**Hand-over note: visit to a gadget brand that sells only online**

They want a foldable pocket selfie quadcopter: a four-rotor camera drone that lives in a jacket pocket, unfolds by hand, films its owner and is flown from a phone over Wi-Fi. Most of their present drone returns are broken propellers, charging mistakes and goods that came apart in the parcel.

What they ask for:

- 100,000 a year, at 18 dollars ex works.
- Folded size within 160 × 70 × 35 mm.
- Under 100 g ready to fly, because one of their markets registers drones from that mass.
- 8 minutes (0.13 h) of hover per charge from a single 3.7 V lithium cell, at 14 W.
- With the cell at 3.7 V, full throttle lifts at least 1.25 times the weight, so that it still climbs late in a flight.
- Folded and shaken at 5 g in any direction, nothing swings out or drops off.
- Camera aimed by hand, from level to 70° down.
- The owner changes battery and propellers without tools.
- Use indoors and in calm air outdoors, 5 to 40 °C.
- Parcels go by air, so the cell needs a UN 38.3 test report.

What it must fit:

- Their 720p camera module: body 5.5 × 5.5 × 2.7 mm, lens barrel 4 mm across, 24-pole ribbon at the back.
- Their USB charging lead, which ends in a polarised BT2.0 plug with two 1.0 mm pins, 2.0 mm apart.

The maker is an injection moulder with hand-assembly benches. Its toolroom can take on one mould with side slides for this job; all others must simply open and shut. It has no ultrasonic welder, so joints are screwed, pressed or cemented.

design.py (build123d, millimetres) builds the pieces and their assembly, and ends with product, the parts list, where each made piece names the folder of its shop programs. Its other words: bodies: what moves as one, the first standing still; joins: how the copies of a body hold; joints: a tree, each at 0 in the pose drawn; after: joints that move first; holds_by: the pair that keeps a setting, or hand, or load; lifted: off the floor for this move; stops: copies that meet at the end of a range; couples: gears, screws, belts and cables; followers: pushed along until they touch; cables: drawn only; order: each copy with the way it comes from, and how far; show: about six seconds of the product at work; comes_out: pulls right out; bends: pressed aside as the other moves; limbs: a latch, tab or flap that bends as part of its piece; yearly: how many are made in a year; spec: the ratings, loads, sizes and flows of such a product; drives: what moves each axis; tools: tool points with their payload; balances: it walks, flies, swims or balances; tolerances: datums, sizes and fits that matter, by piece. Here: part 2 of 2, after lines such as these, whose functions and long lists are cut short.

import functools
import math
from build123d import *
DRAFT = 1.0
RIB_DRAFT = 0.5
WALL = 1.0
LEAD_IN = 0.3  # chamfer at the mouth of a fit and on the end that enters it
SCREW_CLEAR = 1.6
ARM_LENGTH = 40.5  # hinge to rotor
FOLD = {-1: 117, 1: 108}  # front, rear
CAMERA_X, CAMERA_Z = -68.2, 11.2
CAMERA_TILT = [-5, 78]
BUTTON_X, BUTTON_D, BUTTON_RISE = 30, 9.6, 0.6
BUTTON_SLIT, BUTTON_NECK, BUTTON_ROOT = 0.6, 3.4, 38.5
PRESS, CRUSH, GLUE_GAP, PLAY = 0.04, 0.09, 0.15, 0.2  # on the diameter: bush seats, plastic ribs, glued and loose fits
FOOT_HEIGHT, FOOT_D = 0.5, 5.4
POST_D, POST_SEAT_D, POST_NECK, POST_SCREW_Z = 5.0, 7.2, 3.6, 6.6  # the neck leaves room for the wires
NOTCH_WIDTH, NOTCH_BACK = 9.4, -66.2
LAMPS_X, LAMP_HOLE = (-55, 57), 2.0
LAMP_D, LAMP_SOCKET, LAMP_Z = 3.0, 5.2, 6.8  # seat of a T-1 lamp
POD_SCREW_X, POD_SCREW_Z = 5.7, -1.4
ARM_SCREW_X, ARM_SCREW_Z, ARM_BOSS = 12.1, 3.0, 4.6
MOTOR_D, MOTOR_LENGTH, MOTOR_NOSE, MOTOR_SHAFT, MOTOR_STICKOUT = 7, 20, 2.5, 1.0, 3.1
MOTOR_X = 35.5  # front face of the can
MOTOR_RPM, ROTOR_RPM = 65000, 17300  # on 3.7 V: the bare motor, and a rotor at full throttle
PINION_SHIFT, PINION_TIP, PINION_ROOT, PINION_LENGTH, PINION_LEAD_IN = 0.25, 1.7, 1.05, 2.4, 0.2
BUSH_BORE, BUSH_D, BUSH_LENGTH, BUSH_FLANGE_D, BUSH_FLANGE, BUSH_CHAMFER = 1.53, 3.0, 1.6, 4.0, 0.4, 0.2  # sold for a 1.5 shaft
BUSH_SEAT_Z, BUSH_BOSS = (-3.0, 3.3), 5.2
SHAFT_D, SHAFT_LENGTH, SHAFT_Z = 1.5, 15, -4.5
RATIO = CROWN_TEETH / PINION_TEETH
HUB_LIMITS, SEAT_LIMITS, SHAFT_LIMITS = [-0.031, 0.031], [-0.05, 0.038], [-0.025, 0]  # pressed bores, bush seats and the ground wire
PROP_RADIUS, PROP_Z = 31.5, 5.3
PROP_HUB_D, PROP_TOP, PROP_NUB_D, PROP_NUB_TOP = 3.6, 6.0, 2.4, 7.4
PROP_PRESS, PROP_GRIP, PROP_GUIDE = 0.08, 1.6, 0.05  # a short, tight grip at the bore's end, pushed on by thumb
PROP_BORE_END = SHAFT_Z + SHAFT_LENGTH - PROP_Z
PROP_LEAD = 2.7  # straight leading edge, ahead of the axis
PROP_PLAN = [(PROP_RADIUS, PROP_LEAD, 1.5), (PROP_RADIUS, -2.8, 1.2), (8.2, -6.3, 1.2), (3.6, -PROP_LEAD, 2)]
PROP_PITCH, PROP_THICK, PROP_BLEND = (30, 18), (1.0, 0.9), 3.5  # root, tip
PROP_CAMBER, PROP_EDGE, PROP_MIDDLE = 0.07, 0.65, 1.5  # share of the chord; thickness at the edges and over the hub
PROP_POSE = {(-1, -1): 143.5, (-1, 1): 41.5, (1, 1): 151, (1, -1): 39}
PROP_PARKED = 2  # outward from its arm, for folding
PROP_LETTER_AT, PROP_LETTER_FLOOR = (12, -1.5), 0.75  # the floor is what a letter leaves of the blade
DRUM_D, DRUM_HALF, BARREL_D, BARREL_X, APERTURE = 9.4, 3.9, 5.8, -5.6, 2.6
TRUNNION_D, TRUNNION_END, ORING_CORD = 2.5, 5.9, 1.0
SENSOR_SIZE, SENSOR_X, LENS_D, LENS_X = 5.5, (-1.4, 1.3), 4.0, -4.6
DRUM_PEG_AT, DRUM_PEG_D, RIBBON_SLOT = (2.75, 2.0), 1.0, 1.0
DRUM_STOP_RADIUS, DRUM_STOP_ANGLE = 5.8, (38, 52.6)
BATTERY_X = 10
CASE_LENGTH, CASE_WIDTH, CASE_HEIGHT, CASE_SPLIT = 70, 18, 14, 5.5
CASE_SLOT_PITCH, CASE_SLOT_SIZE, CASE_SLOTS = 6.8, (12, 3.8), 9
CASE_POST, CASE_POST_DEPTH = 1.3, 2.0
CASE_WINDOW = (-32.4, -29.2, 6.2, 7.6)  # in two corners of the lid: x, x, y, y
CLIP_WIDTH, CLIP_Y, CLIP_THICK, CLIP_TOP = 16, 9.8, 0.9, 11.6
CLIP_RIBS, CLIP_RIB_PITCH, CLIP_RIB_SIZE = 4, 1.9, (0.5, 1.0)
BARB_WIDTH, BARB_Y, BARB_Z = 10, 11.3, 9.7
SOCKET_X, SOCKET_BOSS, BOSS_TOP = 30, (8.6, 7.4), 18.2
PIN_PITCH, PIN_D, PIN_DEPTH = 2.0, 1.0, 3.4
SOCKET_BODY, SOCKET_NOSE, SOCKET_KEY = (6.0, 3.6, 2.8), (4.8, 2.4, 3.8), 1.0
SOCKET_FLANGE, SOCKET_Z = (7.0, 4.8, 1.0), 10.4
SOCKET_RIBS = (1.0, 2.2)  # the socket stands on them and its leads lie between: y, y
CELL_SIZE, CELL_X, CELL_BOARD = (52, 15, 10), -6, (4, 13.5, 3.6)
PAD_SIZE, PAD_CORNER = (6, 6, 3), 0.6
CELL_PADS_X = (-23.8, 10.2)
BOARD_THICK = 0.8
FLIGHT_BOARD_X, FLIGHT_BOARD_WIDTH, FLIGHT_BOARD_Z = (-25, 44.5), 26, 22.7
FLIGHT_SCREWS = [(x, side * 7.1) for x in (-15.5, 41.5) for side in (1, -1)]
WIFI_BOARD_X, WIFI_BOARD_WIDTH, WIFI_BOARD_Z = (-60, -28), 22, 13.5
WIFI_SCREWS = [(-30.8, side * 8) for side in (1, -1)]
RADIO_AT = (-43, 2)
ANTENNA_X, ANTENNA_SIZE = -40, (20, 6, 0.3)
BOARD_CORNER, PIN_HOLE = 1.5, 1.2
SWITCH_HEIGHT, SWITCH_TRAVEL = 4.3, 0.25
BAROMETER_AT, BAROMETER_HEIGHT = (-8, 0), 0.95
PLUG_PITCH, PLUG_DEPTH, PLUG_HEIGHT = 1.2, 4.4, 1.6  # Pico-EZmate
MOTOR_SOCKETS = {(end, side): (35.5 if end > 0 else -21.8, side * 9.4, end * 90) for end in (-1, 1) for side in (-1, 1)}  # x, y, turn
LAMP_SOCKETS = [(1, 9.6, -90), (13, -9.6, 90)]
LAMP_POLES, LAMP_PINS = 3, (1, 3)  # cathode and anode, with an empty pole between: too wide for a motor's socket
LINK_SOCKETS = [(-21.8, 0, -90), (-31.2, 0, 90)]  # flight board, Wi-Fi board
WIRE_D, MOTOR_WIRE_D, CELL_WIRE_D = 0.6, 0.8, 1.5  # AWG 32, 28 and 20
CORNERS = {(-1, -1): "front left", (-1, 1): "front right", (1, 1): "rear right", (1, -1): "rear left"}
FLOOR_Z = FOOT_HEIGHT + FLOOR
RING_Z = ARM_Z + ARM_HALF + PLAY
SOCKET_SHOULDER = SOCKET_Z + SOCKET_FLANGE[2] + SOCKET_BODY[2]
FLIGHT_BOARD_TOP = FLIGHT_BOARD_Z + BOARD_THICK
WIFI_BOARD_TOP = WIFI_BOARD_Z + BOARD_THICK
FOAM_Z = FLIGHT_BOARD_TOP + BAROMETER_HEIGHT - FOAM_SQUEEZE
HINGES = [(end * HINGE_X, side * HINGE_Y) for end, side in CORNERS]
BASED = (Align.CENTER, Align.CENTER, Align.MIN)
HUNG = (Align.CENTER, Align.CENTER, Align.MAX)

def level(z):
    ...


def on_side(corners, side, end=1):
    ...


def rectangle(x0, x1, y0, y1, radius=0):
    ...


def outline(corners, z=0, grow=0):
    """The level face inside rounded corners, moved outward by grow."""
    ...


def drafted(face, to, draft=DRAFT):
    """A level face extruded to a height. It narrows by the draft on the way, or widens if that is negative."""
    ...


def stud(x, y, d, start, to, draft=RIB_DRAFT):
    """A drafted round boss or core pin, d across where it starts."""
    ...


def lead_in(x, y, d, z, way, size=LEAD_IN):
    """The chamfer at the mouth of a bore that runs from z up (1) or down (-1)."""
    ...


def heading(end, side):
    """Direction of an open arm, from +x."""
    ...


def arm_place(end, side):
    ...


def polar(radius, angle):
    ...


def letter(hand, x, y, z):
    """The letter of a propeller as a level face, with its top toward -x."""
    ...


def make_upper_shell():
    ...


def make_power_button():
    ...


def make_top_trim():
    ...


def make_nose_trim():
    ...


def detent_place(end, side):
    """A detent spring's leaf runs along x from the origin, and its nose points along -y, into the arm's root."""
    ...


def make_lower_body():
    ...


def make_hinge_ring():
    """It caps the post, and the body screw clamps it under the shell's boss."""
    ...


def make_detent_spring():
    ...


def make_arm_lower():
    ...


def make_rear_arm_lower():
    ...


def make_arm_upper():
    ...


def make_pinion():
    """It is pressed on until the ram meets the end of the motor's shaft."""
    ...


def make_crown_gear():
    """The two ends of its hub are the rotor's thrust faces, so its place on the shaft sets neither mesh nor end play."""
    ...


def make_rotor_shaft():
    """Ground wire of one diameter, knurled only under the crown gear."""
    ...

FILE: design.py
def blade_sheet(hand, parting=False):
    """The twisted, cambered sheet that both blades are cut from; for the mould's parting, all that lies under its middle."""
    (tip_x, tip_y, _), (root_x, root_y, _) = PROP_PLAN[1:3]
    sections = []
    for x in range(-34, 35, 2):
        out, blend = abs(x) / PROP_RADIUS, math.tanh(x / PROP_BLEND)
        trail = root_y + (tip_y - root_y) * (abs(x) - root_x) / (tip_x - root_x)
        chord, centre, blade = PROP_LEAD - trail, blend * (PROP_LEAD + trail) / 2, blend ** 2
        slope = math.tan(math.radians(PROP_PITCH[0] + (PROP_PITCH[1] - PROP_PITCH[0]) * out)) * blend
        thick = (PROP_THICK[0] + (PROP_THICK[1] - PROP_THICK[0]) * out) * blade + PROP_MIDDLE * (1 - blade)
        edge = PROP_EDGE * blade + PROP_MIDDLE * (1 - blade)
        reach = 1.6 if parting else 1.15  # in half chords

        def surface(depth):
            """The parabola at this share of the thickness from the top."""
            arch = PROP_CAMBER * chord * blade + (0.5 - depth) * (thick - edge)
            poles = [(centre + u * reach * chord / 2, arch * (1 + bow * reach ** 2)) for u, bow in ((-1, -1), (0, 1), (1, -1))]
            return [(x, hand * y, PROP_TOP + slope * (y - blend * PROP_LEAD) - depth * edge + z) for y, z in poles]

        upper = surface(0.5 if parting else 0)
        lower = [(x, y, -10) for _, y, _ in upper] if parting else surface(1)
        sections.append(Wire([Edge.make_bezier(*upper), Edge.make_line(upper[-1], lower[-1]),
                              Edge.make_bezier(*lower[::-1]), Edge.make_line(lower[0], upper[0])]))
    return Solid.make_loft(sections)


def propeller(hand):
    """Two blades on a push-on hub that stops on the shaft's end; hand 1 turns anticlockwise, seen from above."""
    plan = on_side(PROP_PLAN, hand) + on_side(PROP_PLAN, -hand, -1)
    end, guide, grip = PROP_BORE_END, (SHAFT_D + PROP_GUIDE) / 2, (SHAFT_D - PROP_PRESS) / 2
    start = end - LEAD_IN - PROP_GRIP
    with BuildPart() as prop:
        extrude(outline(plan, -5), amount=15)
        add(blade_sheet(hand), mode=Mode.INTERSECT)

        # Its letter, sunk into the top of both blades to keep the balance
        above_floor = blade_sheet(hand).translate((0, 0, PROP_LETTER_FLOOR))
        for turn in (0, 180):
            mark = letter(hand, PROP_LETTER_AT[0], hand * PROP_LETTER_AT[1], -5).rotate(Axis.Z, turn)
            add(Solid.extrude(mark, (0, 0, 15)) & above_floor, mode=Mode.SUBTRACT)
        add(stud(0, 0, PROP_HUB_D, PROP_TOP - 1.2, 0, DRAFT))
        with BuildPart():
            add(stud(0, 0, PROP_NUB_D, PROP_TOP - 0.8, PROP_NUB_TOP, 4))
            fillet(edges().sort_by(Axis.Z)[-1], 0.7)
        with BuildSketch(Plane.XZ):
            Polygon((0, 0), (guide + LEAD_IN, 0), (guide, LEAD_IN), (guide, start - LEAD_IN), (grip, start), (grip, end), (0, end), align=None)
        revolve(axis=Axis.Z, mode=Mode.SUBTRACT)
    return prop.part


def make_propeller_a():
    return propeller(-1)


def make_propeller_b():
    return propeller(1)


def camera_rooms():
    """Pockets for sensor, ribbon and lens, the aperture, and the hole for the other half's peg."""
    side = (SENSOR_SIZE + PLAY) / 2
    rooms = [drafted(outline(rectangle(SENSOR_X[0] - PLAY / 2, SENSOR_X[1] + PLAY / 2, -side, side)), side, RIB_DRAFT),
             drafted(outline(rectangle(0, DRUM_D / 2 + 0.2, -RIBBON_SLOT / 2, RIBBON_SLOT / 2)), side - 0.1, RIB_DRAFT),
             Solid.make_cylinder((DRUM_PEG_D + GLUE_GAP) / 2, 2, Plane((DRUM_PEG_AT[0], -DRUM_PEG_AT[1], 0)))]
    return rooms + [Solid.make_cylinder(d / 2, -x, Plane.YZ.offset(x)) for x, d in ((LENS_X - PLAY / 2, LENS_D + PLAY), (BARREL_X, APERTURE))]


def make_camera_half():
    with BuildPart() as half:
        add(stud(0, 0, DRUM_D, 0, DRUM_HALF, DRAFT))
        with BuildSketch(Plane.YZ.offset(BARREL_X)):
            Circle(BARREL_D / 2)
        extrude(amount=3)
        fillet(half.faces().sort_by(Axis.X)[0].edges(), 0.6)
        split(bisect_by=Plane.XY)
        Cylinder(TRUNNION_D / 2, TRUNNION_END, align=BASED)

        # Lugs; the lower one meets the floor when the camera looks up
        lug = [polar(DRUM_D / 2 - 0.5, DRUM_STOP_ANGLE[0] - 6), *(polar(DRUM_STOP_RADIUS, a) for a in DRUM_STOP_ANGLE), polar(DRUM_D / 2 - 0.5, DRUM_STOP_ANGLE[1] + 4)]
        for side in (1, -1):
            extrude(outline([(p.X, side * p.Y) for p in lug]), amount=2)

        add(camera_rooms(), mode=Mode.SUBTRACT)

        # One peg and one hole, so that two like halves mate
        with Locations((*DRUM_PEG_AT, 0)):
            Cylinder(DRUM_PEG_D / 2, 1.6, align=HUNG)
        chamfer([half.edges().sort_by(Axis.Z)[i] for i in (0, -1)], LEAD_IN)
    return half.part


def case_half(top):
    """A tray of the cassette, from the split line to top, before its slots."""
    plan = rectangle(-CASE_LENGTH / 2, CASE_LENGTH / 2, -CASE_WIDTH / 2, CASE_WIDTH / 2, 0.6)
    floor = top - math.copysign(WALL, top - CASE_SPLIT)
    return drafted(outline(plan, CASE_SPLIT), top).cut(drafted(outline(plan, CASE_SPLIT, -WALL), floor))


def case_slots(count):
    first = -CASE_SLOT_PITCH * (CASE_SLOTS - 1) / 2
    with BuildSketch() as slots:
        with Locations(*[(first + i * CASE_SLOT_PITCH, 0) for i in range(count)]):
            SlotOverall(*CASE_SLOT_SIZE, rotation=90)
    return slots.sketch


def clip_gap():
    return drafted(outline(rectangle(-CLIP_WIDTH / 2 - 0.1, CLIP_WIDTH / 2 + 0.1, -12, 12), WALL), CASE_SPLIT, -DRAFT)


def keyed(size, z, grow=0):
    """The outline of the battery plug or socket, with its two cut corners."""
    x, y = size[0] / 2, size[1] / 2
    key = SOCKET_KEY * size[1] / SOCKET_BODY[1]
    return outline([(-x, -y), (x, -y), (x, y - key), (x - key, y), (key - x, y), (-x, y - key)], z, grow)


def make_cassette_base():
    face, lean = CLIP_Y + CLIP_THICK, CLIP_TOP * math.tan(math.radians(RIB_DRAFT))
    with BuildPart() as base:
        add(case_half(0))
        extrude(case_slots(CASE_SLOTS), amount=WALL, mode=Mode.SUBTRACT)

        # The side walls give way to two springy clips
        add(clip_gap(), mode=Mode.SUBTRACT)
        with BuildSketch(Plane.YZ):
            Polygon((CASE_WIDTH / 2 - WALL, 0), (face, 0), (face, CLIP_TOP), (CLIP_Y, CLIP_TOP), (CLIP_Y - lean, WALL),
                    (CASE_WIDTH / 2 - WALL, WALL), align=None)
            with Locations(*[(face, 1 + i * CLIP_RIB_PITCH) for i in range(CLIP_RIBS)]):
                Rectangle(*CLIP_RIB_SIZE, align=(Align.MIN, Align.CENTER))
            mirror(about=Plane.YZ)
        extrude(amount=CLIP_WIDTH / 2, both=True)
        with BuildSketch(Plane.YZ):
            Polygon((face, BARB_Z), (BARB_Y, BARB_Z), (BARB_Y, BARB_Z + 0.3), (face, CLIP_TOP), align=None)
            mirror(about=Plane.YZ)
        extrude(amount=BARB_WIDTH / 2, both=True)

        # Two ribs bridge the last vent and carry the socket, with a horn that places its flange
        front = SOCKET_X - (SOCKET_FLANGE[0] + PLAY) / 2
        for side in (1, -1):
            rib = on_side(rectangle(front - 2 * WALL, SOCKET_X + SOCKET_BODY[0] / 2 - 0.3, *SOCKET_RIBS), side)
            add(drafted(outline(rib, SOCKET_Z), WALL, -RIB_DRAFT))
            horn = on_side(rectangle(front - WALL, front, *SOCKET_RIBS), side)
            add(drafted(outline(horn, SOCKET_Z), SOCKET_Z + 0.8, 10))
    return base.part


def make_cassette_lid():
    inside = (CASE_LENGTH / 2 - WALL, CASE_WIDTH / 2 - WALL)
    with BuildPart() as lid:
        add(case_half(CASE_HEIGHT))
        extrude(level(CASE_HEIGHT) * case_slots(CASE_SLOTS - 1), amount=-WALL, mode=Mode.SUBTRACT)

        # Corner posts that find the base
        for end, side in CORNERS:
            post = rectangle(inside[0] - CASE_POST, inside[0] + 0.3, inside[1] - CASE_POST, inside[1] + 0.3)
            add(drafted(outline(on_side(post, side, end), CASE_SPLIT), CASE_HEIGHT - WALL / 2, -RIB_DRAFT))
            tip = rectangle(inside[0] - CASE_POST + 0.1, inside[0] - PLAY / 2, inside[1] - CASE_POST + 0.1, inside[1] - PLAY / 2)
            extrude(outline(on_side(tip, side, end), CASE_SPLIT), amount=-CASE_POST_DEPTH)
        chamfer(lid.edges().group_by(Axis.Z)[0], LEAD_IN)

        with BuildSketch(level(CASE_HEIGHT)):
            add([outline(on_side(rectangle(*CASE_WINDOW, 0.3), side)) for side in (1, -1)])
        extrude(amount=-WALL, mode=Mode.SUBTRACT)

        # The boss slides over the socket, holds its flange down and guides the plug
        flange = SOCKET_Z + SOCKET_FLANGE[2]
        boss = rectangle(SOCKET_X - SOCKET_BOSS[0] / 2, SOCKET_X + SOCKET_BOSS[0] / 2, -SOCKET_BOSS[1] / 2, SOCKET_BOSS[1] / 2, 0.6)
        add([drafted(outline(boss, CASE_HEIGHT - WALL / 2), z) for z in (flange, BOSS_TOP)])
        with Locations((SOCKET_X, 0)):
            add(Solid.extrude(keyed(SOCKET_BODY, flange, PLAY / 2), (0, 0, BOSS_TOP)), mode=Mode.SUBTRACT)
            add(drafted(keyed(SOCKET_BODY, BOSS_TOP - 0.8, PLAY / 2), BOSS_TOP, -30), mode=Mode.SUBTRACT)
            add(drafted(keyed(SOCKET_BODY, flange + 0.5, PLAY / 2), flange, -25), mode=Mode.SUBTRACT)
    return lid.part


def make_foam_pad():
    with BuildPart() as pad:
        with BuildSketch():
            RectangleRounded(*PAD_SIZE[:2], PAD_CORNER)
        extrude(amount=PAD_SIZE[2])
    return pad.part


def board(x_range, width, screws):
    with BuildPart() as bare:
        extrude(outline(rectangle(*x_range, -width / 2, width / 2, BOARD_CORNER)), amount=BOARD_THICK)
        with Locations(*screws):
            Hole(SCREW_CLEAR / 2)
    return bare.part


def make_flight_board():
    with BuildPart() as bare:
        add(board(FLIGHT_BOARD_X, FLIGHT_BOARD_WIDTH, FLIGHT_SCREWS))
        with Locations((BATTERY_X + SOCKET_X, 0)), GridLocations(PIN_PITCH, 0, 2, 1):
            Hole(PIN_HOLE / 2)
    return bare.part


def make_wifi_board():
    return board(WIFI_BOARD_X, WIFI_BOARD_WIDTH, WIFI_SCREWS)


# Bought parts


def make_motor_can():
    with BuildPart() as can:
        Cylinder(MOTOR_D / 2, MOTOR_LENGTH, align=HUNG)
        fillet(can.edges().group_by(Axis.Z)[-1], 0.4)
        Cylinder(MOTOR_NOSE / 2, 0.5, align=BASED)
        with Locations((0, 0, -MOTOR_LENGTH)):
            Cylinder(MOTOR_D / 2 - 0.5, 0.8, mode=Mode.SUBTRACT)
        with Locations((0, 0, 0.5)):
            Cylinder(MOTOR_SHAFT / 2 + 0.03, MOTOR_LENGTH - 2, align=HUNG, mode=Mode.SUBTRACT)
    return can.part


def make_motor_shaft():
    """Its end is knurled for the pinion."""
    with BuildPart() as shaft:
        with Locations((0, 0, MOTOR_STICKOUT)):
            Cylinder(MOTOR_SHAFT / 2, MOTOR_STICKOUT + MOTOR_LENGTH - 3, align=HUNG)
        chamfer(shaft.edges().group_by(Axis.Z)[-1], 0.15)
    return shaft.part


def make_bush():
    """z = 0 is the underside of the flange."""
    with BuildPart() as bush:
        Cylinder(BUSH_D / 2, BUSH_LENGTH, align=HUNG)
        chamfer(bush.edges().sort_by(Axis.Z)[0], BUSH_CHAMFER)
        Cylinder(BUSH_FLANGE_D / 2, BUSH_FLANGE, align=BASED)
        Hole(BUSH_BORE / 2)
        add(lead_in(0, 0, BUSH_BORE, BUSH_FLANGE, -1, BUSH_CHAMFER), mode=Mode.SUBTRACT)
    return bush.part


def make_screw(length):
    with BuildPart() as screw:
        with BuildSketch(Plane.XZ):
            Polygon((0, -length), (0.15, -length), (0.7, 1.12 - length), (0.7, 0), (1.35, 0), (1.35, 0.65), (0.95, 1.16), (0, 1.16), align=None)
        revolve(axis=Axis.Z)
        with Locations((0, 0, 1.16)):
            for turn in (0, 90):
                Box(1.5, 0.35, 0.7, rotation=(0, 0, turn), align=HUNG, mode=Mode.SUBTRACT)
    return screw.part


def make_friction_ring():
    with BuildPart() as ring:
        Torus((TRUNNION_D + ORING_CORD) / 2, ORING_CORD / 2)
    return ring.part


def make_camera_unit():
    """It looks along z."""
    with BuildPart() as unit:
        with BuildSketch(level(-SENSOR_X[1])):
            Rectangle(SENSOR_SIZE, SENSOR_SIZE)
        extrude(amount=SENSOR_X[1] - SENSOR_X[0])
        with BuildSketch(level(-SENSOR_X[0])):
            Circle(LENS_D / 2)
        extrude(amount=SENSOR_X[0] - LENS_X)
        with BuildSketch(level(-LENS_X)):
            Circle(0.8)
        extrude(amount=-0.3, taper=30, mode=Mode.SUBTRACT)
    return unit.part


def make_antenna():
    with BuildPart() as antenna:
        with BuildSketch():
            RectangleRounded(*ANTENNA_SIZE[:2], 0.8)
        extrude(amount=ANTENNA_SIZE[2])
    return antenna.part


def make_cell():
    length, width, thick = CELL_SIZE
    with BuildPart() as cell:
        Box(length, width, thick, align=BASED)
        fillet(cell.edges().filter_by(Axis.X), 2)
        with Locations(((length + CELL_BOARD[0]) / 2, 0, 1)):
            Box(*CELL_BOARD, align=BASED)
    return cell.part


def make_battery_socket():
    """z = 0 is its shoulder. It comes on the cell's leads."""
    with BuildPart() as socket:
        extrude(keyed(SOCKET_NOSE, 0), amount=SOCKET_NOSE[2], dir=(0, 0, 1))
        chamfer(socket.edges().group_by(Axis.Z)[-1], 0.2)
        extrude(keyed(SOCKET_BODY, 0), amount=SOCKET_BODY[2], dir=(0, 0, -1))
        with Locations((0, 0, -SOCKET_BODY[2])):
            Box(*SOCKET_FLANGE, align=HUNG)
        with GridLocations(PIN_PITCH, 0, 2, 1):
            Cylinder(PIN_D / 2 + 0.05, SOCKET_NOSE[2], align=BASED, mode=Mode.SUBTRACT)
    return socket.part


def make_battery_pins():
    """z = 0 is the board's underside. A shroud keeps fingers off the pins and takes the socket's nose one way only."""
    length = FLIGHT_BOARD_Z - FOOT_HEIGHT - SOCKET_SHOULDER - PLAY
    with BuildPart() as pins:
        extrude(keyed(SOCKET_BODY, 0), amount=length, dir=(0, 0, -1))
        extrude(keyed(SOCKET_NOSE, -length, PLAY / 2), amount=SOCKET_NOSE[2], dir=(0, 0, 1), mode=Mode.SUBTRACT)
        tips = SOCKET_NOSE[2] - PIN_DEPTH - length
        with Locations((0, 0, tips)), GridLocations(PIN_PITCH, 0, 2, 1):
            Cylinder(PIN_D / 2, BOARD_THICK + 0.8 - tips, align=BASED)
    return pins.part


def make_socket(poles):
    """The wires leave toward -y."""
    width = (poles + 1) * PLUG_PITCH + 0.6
    with BuildPart() as socket:
        Box(width, PLUG_DEPTH, PLUG_HEIGHT - 0.2, align=BASED)
        with Locations((0, -0.3, 0.3)):
            Box(width - 1.2, PLUG_DEPTH - 1.6, PLUG_HEIGHT, align=BASED, mode=Mode.SUBTRACT)
        with Locations((0, -PLUG_DEPTH / 2, 0.3)):
            Box(width - 2, 2, PLUG_HEIGHT, align=BASED, mode=Mode.SUBTRACT)
    return socket.part


def make_plug(poles):
    width = (poles + 1) * PLUG_PITCH + 0.6
    with BuildPart() as plug:
        with Locations((0, -0.3, 0.3)):
            Box(width - 1.2 + PRESS, PLUG_DEPTH - 1.6 + PRESS, PLUG_HEIGHT - 0.3, align=BASED)
        with Locations((0, 0.5 - PLUG_DEPTH / 2, 0.3)):
            Box(width - 2, 1, PLUG_HEIGHT - 0.3, align=BASED)
    return plug.part


def make_switch_body():
    with BuildPart() as body:
        Box(6, 6, 3.5, align=BASED)
        with Locations((0, 0, 3.5)):
            Cylinder(1.85, 1.3, align=HUNG, mode=Mode.SUBTRACT)
        with GridLocations(7.5, 4.5, 2, 2):
            Box(1.5, 0.7, 0.3, align=BASED)
    return body.part


def make_switch_plunger():
    with BuildPart() as plunger:
        with Locations((0, 0, SWITCH_HEIGHT)):
            Cylinder(1.75, 1.6, align=HUNG)
        chamfer(plunger.edges().sort_by(Axis.Z)[-1], 0.15)
    return plunger.part


def make_lamp():
    with BuildPart() as lamp:
        Cylinder(1.9, 1, align=BASED)
        Cylinder(LAMP_D / 2, 3.7, align=BASED)
        with Locations((0, 0, 3.7)):
            Sphere(LAMP_D / 2)
        with GridLocations(2.5, 0, 2, 1):
            Box(0.5, 0.5, 4, align=HUNG)
    return lamp.part


# Places

ALONG_ARM = Rot(0, 90, 0)
UPSIDE_DOWN = Rot(180, 0, 0)
CAMERA = Pos(CAMERA_X, 0, CAMERA_Z)
BATTERY = Pos(BATTERY_X, 0, FOOT_HEIGHT)
SWITCH = Pos(BUTTON_X, 0, FLIGHT_BOARD_TOP) * Rot(0, 0, 90)
ARMS = [arm_place(*corner) for corner in CORNERS]
ROTORS = [arm * Pos(ARM_LENGTH, 0, 0) for arm in ARMS]
MOTORS = [arm * Pos(MOTOR_X, 0, 0) * ALONG_ARM for arm in ARMS]
PROPS = {corner: Location((rotor * Pos(0, 0, PROP_Z)).position, (0, 0, PROP_POSE[corner])) for corner, rotor in zip(CORNERS, ROTORS)}
SOCKETS = [Location((x, y, FLIGHT_BOARD_TOP), (0, 0, turn)) for x, y, turn in map(MOTOR_SOCKETS.get, CORNERS)]
LAMP_PORTS = [Location((x, y, FLIGHT_BOARD_TOP), (0, 0, turn)) for x, y, turn in LAMP_SOCKETS]
LINKS = [Location((x, y, z), (0, 0, turn)) for (x, y, turn), z in zip(LINK_SOCKETS, (FLIGHT_BOARD_TOP, WIFI_BOARD_TOP))]
LAMPS = [Pos(x, 0, LAMP_Z) * UPSIDE_DOWN for x in LAMPS_X]

if __name__ == "__main__":
    arm_lower, rear_arm_lower, arm_upper = make_arm_lower(), make_rear_arm_lower(), make_arm_upper()
    motor_can, motor_shaft, pinion, crown_gear = make_motor_can(), make_motor_shaft(), make_pinion(), make_crown_gear()
    rotor_shaft, bush, propeller_a, propeller_b = make_rotor_shaft(), make_bush(), make_propeller_a(), make_propeller_b()
    hinge_ring, detent_spring, foam_pad, lamp = make_hinge_ring(), make_detent_spring(), make_foam_pad(), make_lamp()
    camera_half, camera_o_ring = make_camera_half(), make_friction_ring()
    body_screw, arm_screw, pod_screw, short_screw = make_screw(12), make_screw(6), make_screw(5), make_screw(4)
    socket, plug, link_socket, link_plug = make_socket(2), make_plug(2), make_socket(5), make_plug(5)
    lamp_socket, lamp_plug = make_socket(LAMP_POLES), make_plug(LAMP_POLES)
    assembly = Compound(children=[
        Location() * make_lower_body(),  # Lower body-1
        Location() * make_upper_shell(),  # Upper shell-1
        Location() * make_top_trim(),  # Top trim-1
        Location() * make_nose_trim(),  # Nose trim-1
        Location() * make_power_button(),  # Power button-1
        *[Pos(x, y, RING_Z) * hinge_ring for x, y in HINGES],  # Hinge ring
        *[detent_place(*corner) * detent_spring for corner in CORNERS],  # Detent spring
        *[Pos(x, y, POST_SCREW_Z) * UPSIDE_DOWN * body_screw for x, y in HINGES],  # Body screw
        *[arm * arm_lower for arm in ARMS[:2]],  # Lower arm half
        *[arm * rear_arm_lower for arm in ARMS[2:]],  # Rear lower arm half
        *[arm * arm_upper for arm in ARMS],  # Upper arm half
        *[arm * Pos(ARM_SCREW_X, 0, ARM_SCREW_Z) * arm_screw for arm in ARMS],  # Arm screw
        *[rotor * Pos(POD_SCREW_X, 0, POD_SCREW_Z) * UPSIDE_DOWN * pod_screw for rotor in ROTORS],  # Pod screw
        *[rotor * Pos(0, 0, BUSH_SEAT_Z[0]) * bush for rotor in ROTORS],  # Bush
        *[rotor * Pos(0, 0, BUSH_SEAT_Z[1]) * UPSIDE_DOWN * bush for rotor in ROTORS],  # Bush
        *[motor * motor_can for motor in MOTORS],  # Motor can
        *[motor * motor_shaft for motor in MOTORS],  # Motor shaft
        *[motor * Pos(0, 0, MOTOR_STICKOUT - PINION_LENGTH) * Rot(0, 0, 180) * pinion for motor in MOTORS],  # Pinion
        *[rotor * Pos(0, 0, SHAFT_Z) * rotor_shaft for rotor in ROTORS],  # Rotor shaft
        *[rotor * crown_gear for rotor in ROTORS],  # Crown gear
        PROPS[-1, -1] * propeller_a,  # Front propeller A-1
        PROPS[-1, 1] * propeller_b,  # Front propeller B-1
        PROPS[1, 1] * propeller_a,  # Rear propeller A-1
        PROPS[1, -1] * propeller_b,  # Rear propeller B-1
        *[CAMERA * Rot(side * 90, 0, 0) * camera_half for side in (1, -1)],  # Camera half
        CAMERA * Rot(0, -90, 0) * make_camera_unit(),  # Camera unit-1
        *[CAMERA * Rot(side * 90, 0, 0) * Pos(0, 0, (DRUM_HALF + NOTCH_WIDTH / 2) / 2) * camera_o_ring for side in (1, -1)],  # Friction ring
        Pos(0, 0, FLIGHT_BOARD_Z) * make_flight_board(),  # Flight board-1
        Pos(0, 0, WIFI_BOARD_Z) * make_wifi_board(),  # Wi-Fi board-1
        Pos(ANTENNA_X, 0, FLOOR_Z) * make_antenna(),  # Antenna-1
        *[Pos(x, y, FLIGHT_BOARD_TOP) * short_screw for x, y in FLIGHT_SCREWS],  # Board screw
        *[Pos(x, y, WIFI_BOARD_TOP) * short_screw for x, y in WIFI_SCREWS],  # Board screw
        Pos(*BAROMETER_AT, FOAM_Z) * foam_pad,  # Barometer foam-1
        SWITCH * make_switch_body(),  # Switch body-1
        SWITCH * make_switch_plunger(),  # Switch plunger-1
        Pos(BATTERY_X + SOCKET_X, 0, FLIGHT_BOARD_Z) * make_battery_pins(),  # Battery pins-1
        *[place * socket for place in SOCKETS],  # Two-pole socket
        *[place * plug for place in SOCKETS],  # Two-pole plug
        *[place * lamp_socket for place in LAMP_PORTS],  # Three-pole socket
        *[place * lamp_plug for place in LAMP_PORTS],  # Three-pole plug
        *[place * link_socket for place in LINKS],  # Link socket
        *[place * link_plug for place in LINKS],  # Link plug
        *[place * lamp for place in LAMPS],  # Status lamp
        BATTERY * make_cassette_base(),  # Cassette base-1
        BATTERY * make_cassette_lid(),  # Cassette lid-1
        BATTERY * Pos(CELL_X, 0, WALL) * make_cell(),  # Cell-1
        *[BATTERY * Pos(x, 0, CASE_HEIGHT - WALL - PAD_SIZE[2]) * foam_pad for x in CELL_PADS_X],  # Cell pad
        BATTERY * Pos(SOCKET_X, 0, SOCKET_SHOULDER) * make_battery_socket(),  # Battery socket-1
    ])


def at(place, x=0, y=0, z=0):
    return [round(v, 3) for v in (place * Pos(x, y, z)).position]


def way(place, x=0, y=0, z=0):
    return [round(v, 4) for v in ((place * Pos(x, y, z)).position - place.position).normalized()]


def copies(name, *numbers):
    return [f"{name}-{n}" for n in numbers]


def put(names, direction=(0, 0, 1), travel=30):
    return {"put": names, "from": list(direction), "travel": travel}


def lead(points, first, last, finish, d=WIRE_D):
    """A wire through (body, point) pairs, with its directions at both ends."""
    places = [Vector(p) for _, p in points]
    turns = [((b - a).normalized() + (c - b).normalized()).normalized() for a, b, c in zip(places, places[1:], places[2:])]
    return {"d": d, "finish": f"{finish} pvc", "through": [[body, list(p), list(t)] for (body, _), p, t in zip(points, places, [first, *turns, last])]}


def pole(socket, number, poles=2, out=0):
    return at(socket, (number - (poles - 1) / 2) * PLUG_PITCH, -PLUG_DEPTH / 2 - out, 0.9)


def motor_leads(index):
    """From the motor along the arm, round the sleeve, out of the root, through a slack loop and up to the board."""
    (end, side), name = list(CORNERS.items())[index]
    arm, socket, back = ARMS[index], SOCKETS[index], MOTOR_X - MOTOR_LENGTH
    inside = [(back + 0.4, 2.2), (back - 1.4, 2.5), (ARM_SCREW_X, 2.95), (6, 3), (2.2, 3.05), (0, 3.3), (-1.65, 2.85), (-2.85, 1.65), (-4.2, 0.8), (-6, 0.5)]
    loop = {-1: [(50.5, 14.2, 10.5), (55, 14.4, 13.5), (53.5, 14.2, 18), (47, 12.5, 20.5), (38, 10.4, 23.4)],
            1: [(50, 12.5, 10.5), (55, 9.5, 12.5), (56.5, 8.8, 17), (52, 9.2, 21.8), (45.5, 9.5, 24.3)]}[end]
    leads = []
    for number, colour in enumerate(("red", "blue") if end == side else ("white", "black")):
        across = 1 - 2 * number
        points = [(f"{name} arm", at(arm, x, across * y, 1.2 if x < back else 0.9)) for x, y in inside]
        points += [("frame", (end * x, side * y - end * across * 0.45, z)) for x, y, z in loop]
        points += [("frame", pole(socket, number, out=2.5)), ("frame", pole(socket, number))]
        leads.append(lead(points, way(arm, -1), way(socket, y=1), colour, MOTOR_WIRE_D))
    return leads

def lamp_leads(index):
    routes = [[(-55, 1.9, 12.5), (-54.5, 10.5, 12.5), (-53, 12.4, 15), (-48, 9, 19.5), (-36, 5.3, 24), (-24, 5.3, 26), (-12, 6.3, 26), (-6.5, 8.8, 25.3)],
              [(57, 0, 15), (54, -2.5, 21), (47, -4, 24.6), (39, -5.4, 25.7), (29, -6.6, 26.2), (21, -8.8, 25.4)]]
    socket, leads = LAMP_PORTS[index], []
    for pin, across, colour in zip(LAMP_PINS, (1, -1), ("black", "red")):
        points = [at(LAMPS[index], across * 1.25, 0, -4), *[(x + across * 0.5, y + across * (0.4 - 0.8 * index), z) for x, y, z in routes[index]],
                  pole(socket, pin - 1, LAMP_POLES, out=2), pole(socket, pin - 1, LAMP_POLES)]
        leads.append(lead([("frame", p) for p in points], [0, 0, 1], way(socket, y=1), colour))
    return leads


def link_leads():
    leads = []
    for number, colour in enumerate(("red", "black", "yellow", "white", "green")):
        start, finish = pole(LINKS[0], number, 5), pole(LINKS[1], 4 - number, 5)
        points = [start, *[(x, start[1], z) for x, z in ((-26.5, 24.2), (-28.8, 21.8), (-27.2, 18.6), (-27, 16.6))], finish]
        leads.append(lead([("frame", p) for p in points], [-1, 0, 0], [-1, 0, 0], colour))
    return leads


def cell_leads():
    """The cell comes with these and its socket on. They lie one above the other between the socket's ribs."""
    start, leads = CELL_X + CELL_SIZE[0] / 2 + CELL_BOARD[0], []
    for side, colour in ((1, "red"), (-1, "black")):
        x, z = SOCKET_X - side * PIN_PITCH / 2, 3.9 + side * 0.9
        radius = x - start
        points = [(start, 0, z), (start + 0.7 * radius, 0, z + 0.3 * radius), (x, 0, SOCKET_Z)]
        leads.append(lead([("battery", at(BATTERY, *p)) for p in points], [1, 0, 0], [0, 0, 1], colour, CELL_WIRE_D))
    return leads


def ribbon():
    """Its loop pays out when the camera looks down."""
    loop = [(-61.6, 0, 10.2), (-59.9, 0, 8.8), (-58.6, 0, 10.4), (-60.6, 0, 12.2), (-61.4, 0, 14.2), (WIFI_BOARD_X[0] + 0.3, 0, WIFI_BOARD_TOP + 1)]
    points = [("camera", at(CAMERA, x)) for x in (SENSOR_X[1], DRUM_D / 2 + 0.2)] + [("frame", p) for p in loop]
    return lead(points, [1, 0, 0], [1, 0, 0], "orange", 0.2)


def antenna_lead():
    points = [(*RADIO_AT, WIFI_BOARD_TOP + 2.6), (-42.6, -6, 17.4), (-42, -10.6, 16.6), (-41.6, -12.6, 13.6), (-41, -10.6, 10.4),
              (-40.4, -6, 8.6), (-40.2, -3.4, 4.4), (ANTENNA_X, 0, FLOOR_Z + 0.7)]
    return lead([("frame", p) for p in points], [0, -1, 0], [0, 1, -0.2], "grey", 0.8)


def arm_steps(index):
    n, along = index + 1, way(ARMS[index], 1)
    return [
        {"group": f"motor {n}", "steps": [{"put": [f"Motor can-{n}", f"Motor shaft-{n}"]}, put([f"Pinion-{n}"], along, 8)]},
        {"group": f"shaft {n}", "steps": [{"put": [f"Rotor shaft-{n}"]}, put([f"Crown gear-{n}"], UP, 16)]},
        {"group": f"cover {n}", "steps": [{"put": [f"Upper arm half-{n}"]}, put([f"Bush-{n + 4}"], DOWN, 10)]},
        {"group": f"arm {n}", "steps": [
            {"put": [LOWER_HALVES[index]]}, put([f"Bush-{n}"], UP, 10), put([f"@motor {n}"], UP, 12), put([f"@shaft {n}"], UP, 12),
            put([f"@cover {n}"], UP, 16), put([f"Arm screw-{n}"], UP, 12), put([f"Pod screw-{n}"], DOWN, 12)]}]


def parked(end, side):
    """The turn that lays a propeller along its arm."""
    return round((heading(end, side) - end * side * PROP_PARKED - PROP_POSE[end, side] + 90) % 180 - 90, 1) * sense(end, side)


def sense(end, side):
    """1 for the rotors that turn anticlockwise."""
    return -end * side


UP, DOWN = (0, 0, 1), (0, 0, -1)
FOUR, SIX = range(1, 5), range(1, 7)
NAMED = list(zip(FOUR, CORNERS, CORNERS.values()))
PROP_NAMES = ["Front propeller A-1", "Front propeller B-1", "Rear propeller A-1", "Rear propeller B-1"]
LOWER_HALVES = [*copies("Lower arm half", 1, 2), *copies("Rear lower arm half", 1, 2)]
MOTOR_AND_LAMP_SOCKETS = [*copies("Two-pole socket", *FOUR), *copies("Three-pole socket", 1, 2)]
PARKING = {f"{name} rotor": parked(*corner) for _, corner, name in NAMED}
CLIPS = {"right clip": 1, "left clip": -1}
CLIP_SQUEEZE, BUTTON_PUSH = 4.7, 2.1
BLACK, SILVER, PALE = "#202020 plastic", "#c4c6c8 plastic", "#d0d0d0 plastic"
MOTOR = {"bought": f"coreless motor 7 x 20, knurled shaft 1, 3.7 V, {MOTOR_RPM} rpm, 0.35 ohm, 2.5 A peak"}
TACT = {"bought": "tactile switch 6 x 6 x 4.3, surface mount, 2.6 N"}


def moulded(folder, material="ABS", finish=BLACK, **more):
    return {"folder": folder, "material": material, "finish": finish, **more}


def connector(name, grams, finish="white plastic"):
    return {"bought": name, "material": "nylon, tinned brass", "finish": finish, "grams": grams}


def gauged(limits, x=0, z=0):
    return {"features": [{"at": [x, 0, round(z, 2)], "size": limits}]}


product = {
    "name": "Folding pocket camera quadcopter",
    "yearly": 100000,
    "pieces": {
        "Lower body": moulded("lower_body"),
        "Upper shell": moulded("upper_shell"),
        "Top trim": moulded("top_trim", finish=SILVER),
        "Nose trim": moulded("nose_trim", finish=SILVER),
        "Power button": moulded("power_button"),
        "Lower arm half": moulded("arm_lower"),
        "Rear lower arm half": moulded("rear_arm_lower"),
        "Upper arm half": moulded("arm_upper"),
        "Hinge ring": moulded("hinge_ring", "acetal (POM)"),
        "Detent spring": moulded("detent_spring", "acetal (POM)", flexible=True),
        "Pinion": moulded("pinion", "PA6", "white plastic"),
        "Crown gear": moulded("crown_gear", "acetal (POM)", "white plastic"),
        "Front propeller A": moulded("propeller_a", "PP", PALE),
        "Front propeller B": moulded("propeller_b", "PP", PALE),
        "Rear propeller A": moulded("propeller_a", "PP"),
        "Rear propeller B": moulded("propeller_b", "PP"),
        "Camera half": moulded("camera_half"),
        "Cassette base": moulded("cassette_base"),
        "Cassette lid": moulded("cassette_lid"),
        "Rotor shaft": {"folder": "rotor_shaft", "material": "stainless steel 304", "finish": "steel"},
        "Barometer foam": {"folder": "foam_pad", "material": "foam", "finish": "black foam"},
        "Cell pad": {"folder": "foam_pad", "material": "foam", "finish": "black foam"},
        "Flight board": {"folder": "flight_board", "material": "FR4", "finish": "green plastic"},
        "Wi-Fi board": {"folder": "wifi_board", "material": "FR4", "finish": "green plastic"},
        "Body screw": {"bought": "TAPPING 1.4x12"},
        "Arm screw": {"bought": "TAPPING 1.4x6"},
        "Pod screw": {"bought": "TAPPING 1.4x5"},
        "Board screw": {"bought": "TAPPING 1.4x4"},
        "Friction ring": {"bought": "ORING 2.5x1"},
        "Bush": {"bought": "flanged sintered bush 1.5 x 3 x 2, flange 4 x 0.4, oil-filled", "material": "sintered bronze SINT-A50, oil-soaked",
                 "finish": "bronze", "grams": 0.08},
        "Status lamp": {"bought": "LED 3"},
        "Motor can": {**MOTOR, "material": "steel, nickel plated", "finish": "nickel", "grams": 3.3},
        "Motor shaft": {**MOTOR, "material": "stainless steel", "finish": "steel", "grams": 0.18},
        "Switch body": {**TACT, "material": "pa6", "finish": "black plastic", "grams": 0.25},
        "Switch plunger": {**TACT, "material": "pom", "finish": "grey plastic", "grams": 0.03},
        "Camera unit": {"bought": "camera module 720p, 5.5 x 5.5, with lens and 24-pole ribbon", "material": "plastic, glass", "finish": "#101820 plastic", "grams": 0.5},
        "Antenna": {"bought": "foil antenna 2.4 GHz, 20 x 6, self-adhesive, with MHF III (W.FL) lead", "material": "copper on polyimide", "finish": "copper", "grams": 0.2},
        "Cell": {"bought": "lithium polymer pouch cell 101552, 3.7 V, 500 mAh, 25 C, with a 12 A protection board that reads its own thermistor",
                 "material": "foil pouch, lithium polymer", "finish": "silver foil", "grams": 14.5},
        "Battery socket": connector("BT2.0 battery socket, 2 poles, polarised, 9 A, 15 A peak", 0.3, "red plastic"),
        "Battery pins": connector("BT2.0 shrouded board plug, 2 poles, polarised, 9 A, 15 A peak", 0.3, "red plastic"),
        "Two-pole socket": connector("Pico-EZmate board socket, 2 poles, 2.5 A", 0.04),
        "Two-pole plug": connector("Pico-EZmate wire plug, 2 poles, 2.5 A", 0.03),
        "Three-pole socket": connector("Pico-EZmate board socket, 3 poles, 2 A", 0.05),
        "Three-pole plug": connector("Pico-EZmate wire plug, 3 poles, 2 A", 0.04),
        "Link socket": connector("Pico-EZmate board socket, 5 poles, 2 A", 0.08),
        "Link plug": connector("Pico-EZmate wire plug, 5 poles, 2 A", 0.06),
    },
    "tolerances": {
        **{f"{end} propeller {hand}": gauged(HUB_LIMITS, z=PROP_BORE_END - PROP_GRIP / 2) for end in ("Front", "Rear") for hand in "AB"},
        "Crown gear": gauged(HUB_LIMITS),
        "Pinion": gauged(HUB_LIMITS, z=PINION_LENGTH / 2),
        "Rotor shaft": gauged(SHAFT_LIMITS, SHAFT_D / 2, SHAFT_LENGTH - PROP_GRIP),
        **{half: gauged(SEAT_LIMITS, ARM_LENGTH, BUSH_SEAT_Z[0] - BUSH_LENGTH / 2) for half in ("Lower arm half", "Rear lower arm half")},
        "Upper arm half": gauged(SEAT_LIMITS, ARM_LENGTH, BUSH_SEAT_Z[1] + BUSH_LENGTH / 2),
    },
    "bodies": {
        "frame": ["Lower body-1"],
        **{f"{name} arm": [LOWER_HALVES[n - 1], *(f"{piece}-{n}" for piece in ("Upper arm half", "Arm screw", "Pod screw", "Motor can")),
                           *copies("Bush", n, n + 4)]
           for n, _, name in NAMED},
        **{f"{name} propeller": [f"Rotor shaft-{n}", f"Crown gear-{n}", PROP_NAMES[n - 1]] for n, _, name in NAMED},
        **{f"{name} armature": [f"Motor shaft-{n}", f"Pinion-{n}"] for n, _, name in NAMED},
        "camera": [*copies("Camera half", 1, 2), "Camera unit-1", *copies("Friction ring", 1, 2)],
        "battery": ["Cassette base-1", "Cassette lid-1", "Cell-1", *copies("Cell pad", 1, 2), "Battery socket-1"],
        "plunger": ["Switch plunger-1"],
    },
    "joins": [
        ["Top trim-1", "Upper shell-1", "glue"],
        ["Nose trim-1", "Upper shell-1", "glue"],
        ["Power button-1", "Upper shell-1", "glue"],
        *[[f"Detent spring-{n}", "Lower body-1", "press"] for n in FOUR],
        *[[f"Bush-{n}", LOWER_HALVES[n - 1], "press"] for n in FOUR],
        *[[f"Bush-{n + 4}", f"Upper arm half-{n}", "press"] for n in FOUR],
        # The motor cans have no join of their own: the arm screws squeeze them in their saddles
        *[[f"Pinion-{n}", f"Motor shaft-{n}", "press"] for n in FOUR],
        *[[hub, f"Rotor shaft-{n}", "press"] for n in FOUR for hub in (f"Crown gear-{n}", PROP_NAMES[n - 1])],
        ["Camera half-1", "Camera half-2", "glue"],
        *[[part, "Lower body-1", "glue"] for part in ("Antenna-1", *copies("Status lamp", 1, 2))],
        *[[part, "Flight board-1", "solder"] for part in ("Switch body-1", "Battery pins-1", "Link socket-1", *MOTOR_AND_LAMP_SOCKETS)],
        ["Link socket-2", "Wi-Fi board-1", "solder"],
        *[[f"Two-pole plug-{n}", f"Two-pole socket-{n}", "press"] for n in FOUR],
        *[[f"Three-pole plug-{n}", f"Three-pole socket-{n}", "press"] for n in (1, 2)],
        *[[f"Link plug-{n}", f"Link socket-{n}", "press"] for n in (1, 2)],
        # Foam, cell and antenna are stuck on with adhesive tape
        ["Barometer foam-1", "Upper shell-1", "glue"],
        *[[pad, "Cassette lid-1", "glue"] for pad in copies("Cell pad", 1, 2)],
        ["Cell-1", "Cassette base-1", "glue"],
        ["Cassette lid-1", "Cassette base-1", "glue"],
        # The battery socket has no join: its flange is shut in between the base's ribs and the lid's boss
    ],
    "joints": [
        *[{"name": f"{name} fold", "type": "hinge", "on": "frame", "moves": f"{name} arm", "at": at(ARMS[n - 1]), "axis": [0, 0, end * side],
           "range": [0, FOLD[end]], "after": {f"{name} rotor": parked(end, side)}, "holds_by": [f"Detent spring-{n}", LOWER_HALVES[n - 1]]}
          for n, (end, side), name in NAMED],
        *[{"name": f"{name} rotor", "type": "hinge", "on": f"{name} arm", "moves": f"{name} propeller", "at": at(ROTORS[n - 1]),
           "axis": [0, 0, sense(*corner)]} for n, corner, name in NAMED],
        *[{"name": f"{name} motor", "type": "hinge", "on": f"{name} arm", "moves": f"{name} armature", "at": at(MOTORS[n - 1]),
           "axis": way(MOTORS[n - 1], z=sense(*corner))} for n, corner, name in NAMED],
        {"name": "camera tilt", "type": "hinge", "on": "frame", "moves": "camera", "at": at(CAMERA), "axis": [0, -1, 0], "range": CAMERA_TILT,
         "holds_by": ["Friction ring-1", "Lower body-1"]},
        {"name": "battery", "type": "slide", "on": "frame", "moves": "battery", "at": at(BATTERY), "axis": [0, 0, -1], "range": [0, 20],
         "comes_out": True, "lifted": True, "after": dict.fromkeys(CLIPS, CLIP_SQUEEZE), "holds_by": ["right clip", "Lower body-1"]},
        {"name": "switch", "type": "slide", "on": "frame", "moves": "plunger", "at": at(SWITCH, z=SWITCH_HEIGHT), "axis": [0, 0, -1],
         "range": [0, SWITCH_TRAVEL]},
    ],
    "limbs": [
        {"name": "power button", "of": "Power button-1", "box": [[BUTTON_X - 5.2, -5.2, 27], [BUTTON_ROOT - 0.1, 5.2, 33]],
         "at": [BUTTON_ROOT - 0.1, 0, 28.6], "axis": [0, -1, 0], "range": [0, BUTTON_PUSH]},
        *[{"name": name, "of": "Cassette base-1", "box": [[-CLIP_WIDTH / 2 - 0.05, min(side * 9.2, side * 12), WALL], [CLIP_WIDTH / 2 + 0.05, max(side * 9.2, side * 12), 12]],
           "at": [0, side * (CLIP_Y + CLIP_THICK / 2), WALL], "axis": [side, 0, 0], "range": [0, CLIP_SQUEEZE]} for name, side in CLIPS.items()],
    ],
    "followers": [{"joint": "switch", "between": ["Switch plunger-1", "power button"], "toward": -1}],
    "stops": [{"joint": f"{name} fold", "at": angle, "between": [LOWER_HALVES[n - 1], "Lower body-1"]}
              for n, (end, _), name in NAMED for angle in (0, FOLD[end])],
    # The detent springs ride on the arms' greased roots between their notches: 2.5 N seated and 5.5 N on the round.
    # An arm snaps home from 5 degrees short, and takes about 40 N mm to leave its open stop and 23 to leave its folded one.
    "bends": [[f"Detent spring-{n}", LOWER_HALVES[n - 1]] for n in FOUR],
    "couples": [{"follows": f"{name} motor", "drive": f"{name} rotor", "ratio": RATIO, "between": [f"Pinion-{n}", f"Crown gear-{n}"]} for n, _, name in NAMED],
    # The mesh is greased; journals and thrust faces run on the oil of the bushes.
    # At the rotor: 0.54 mN m a motor ampere, times 22/9 at 85%. It hovers at 14,000 rpm and 1.3 mN m, on 1.3 A and 2.5 V a motor.
    # With 0.06 ohm in cell, protection and plug, and 0.09 ohm in each motor's switch, shunt and leads, full throttle lifts
    # 1.8 times the weight from a cell at 4.2 V (2.3 A a motor), 1.5 times at 3.7 V (1.9 A, 17,300 rpm) and 1.4 times at 3.5 V.
    "drives": [{"joint": f"{name} rotor", "by": [f"Motor can-{n}", f"Motor shaft-{n}"], "rated": 0.0015, "peak": 0.0022, "speed": ROTOR_RPM * 6}
               for n, _, name in NAMED],
    "tools": [{"on": "Camera unit-1", "at": at(CAMERA, LENS_X), "payload_kg": 0}],
    "balances": True,
    # Rails: VBAT, 3.7 V from the cell through socket and pins, 4.2 A hovering and 9.6 A at most; full throttle late in a flight pulls it to 3.0 V;
    # 3.0 V, 20 mA, from the flight board's regulator for controller, inertial sensor and barometer, which all work down to 2.4 V;
    # 3.9 V from the Wi-Fi board's step-up converter, down to 2.4 V of VBAT; 3.3 V, 400 mA, from that, and 2.8 V and 1.2 V for the camera.
    # Motors: each has its transistor Q1 to Q4, shunt R31 to R34, socket J2 to J5 and two leads. The controller reads each shunt, ramps a
    # starting motor under 2.5 A, and cuts all four within 20 ms when one reads over 4 A, as a blocked one does (7 A). That level allows
    # for the drop along the ground pour, which the front shunts read on top of their own.
    # All four motor plugs have battery plus, the red or white lead, on pin 1.
    # Lamps: Q5 and Q6, three-pole sockets J6 and J7, two leads each. The cassette is charged outside, on a USB lead with the same polarised plug.
    # Wi-Fi board: five-wire link from J8 (VBAT, ground, enable, serial both ways); the camera hangs on its ribbon, the antenna on its lead.
    # The power button wakes the controller. The emergency stop comes over the link and pulls all four gates low.
    # The controller does the same by itself once the inertial sensor reads a tilt of over 60 degrees.
    "cables": [
        *[wire for index in range(4) for wire in motor_leads(index)],
        *lamp_leads(0), *lamp_leads(1), *link_leads(), *cell_leads(), ribbon(), antenna_lead(),
    ],
    "order": [
        *[step for index in range(4) for step in arm_steps(index)],
        {"group": "camera", "steps": [{"put": ["Camera half-1"]}, put(["Camera unit-1"], (0, 1, 0), 10), put(["Camera half-2"], (0, 1, 0), 10),
                                      put(["Friction ring-1"], (0, -1, 0), 6), put(["Friction ring-2"], (0, 1, 0), 6)]},
        {"group": "flight board", "steps": [
            {"put": ["Flight board-1"]}, put([*MOTOR_AND_LAMP_SOCKETS, "Link socket-1"], UP, 8), put(["Switch body-1", "Switch plunger-1"], UP, 8),
            put(["Battery pins-1"], DOWN, 8)]},
        {"group": "Wi-Fi board", "steps": [{"put": ["Wi-Fi board-1"]}, put(["Link socket-2"], UP, 8)]},
        {"group": "shell", "steps": [{"put": ["Upper shell-1"]}, put(["Top trim-1", "Nose trim-1"], UP, 20),
                                     put(["Power button-1", "Barometer foam-1"], DOWN, 20)]},
        {"group": "lid", "steps": [{"put": ["Cassette lid-1"]}, put(copies("Cell pad", 1, 2), DOWN, 12)]},
        {"group": "battery", "steps": [{"put": ["Cassette base-1"]}, put(["Cell-1", "Battery socket-1"], UP, 15), put(["@lid"], UP, 15)]},
        {"put": ["Lower body-1"]},
        put([*copies("Detent spring", *FOUR), *copies("Status lamp", 1, 2), "Antenna-1"]),
        put(["@camera"]),
        *[put([f"@arm {n}"]) for n in FOUR],
        put(copies("Hinge ring", *FOUR)),
        put(["@Wi-Fi board"]),
        put(["@flight board"]),
        put(copies("Board screw", *SIX)),
        put([*copies("Two-pole plug", *FOUR), *copies("Three-pole plug", 1, 2), *copies("Link plug", 1, 2)]),
        put(["@shell"]),
        put(copies("Body screw", *FOUR), DOWN),
        put(PROP_NAMES),
        put(["@battery"], DOWN),
    ],
    "show": [
        {"move": {"power button": BUTTON_PUSH}, "seconds": 0.2},
        {"move": {"power button": 0}, "light": True, "seconds": 0.2},
        {"move": {**{joint: 1080 + angle for joint, angle in PARKING.items()}, "camera tilt": 60}, "seconds": 2.2, "steady": True},
        {"move": {"front left fold": FOLD[-1], "front right fold": FOLD[-1], "camera tilt": 0}, "seconds": 0.8},
        {"move": {"rear left fold": FOLD[1], "rear right fold": FOLD[1]}, "seconds": 0.8},
        {"move": {"rear left fold": 0, "rear right fold": 0}, "seconds": 0.8},
        {"move": {"front left fold": 0, "front right fold": 0}, "seconds": 0.8},
        {"move": dict.fromkeys(PARKING, 1800), "seconds": 1.2, "steady": True},
    ],
    "spec": {"grams": 87, "size": [None, None, 30], "volts": 3.7, "watts": 14, "run_hours": 0.13},
}
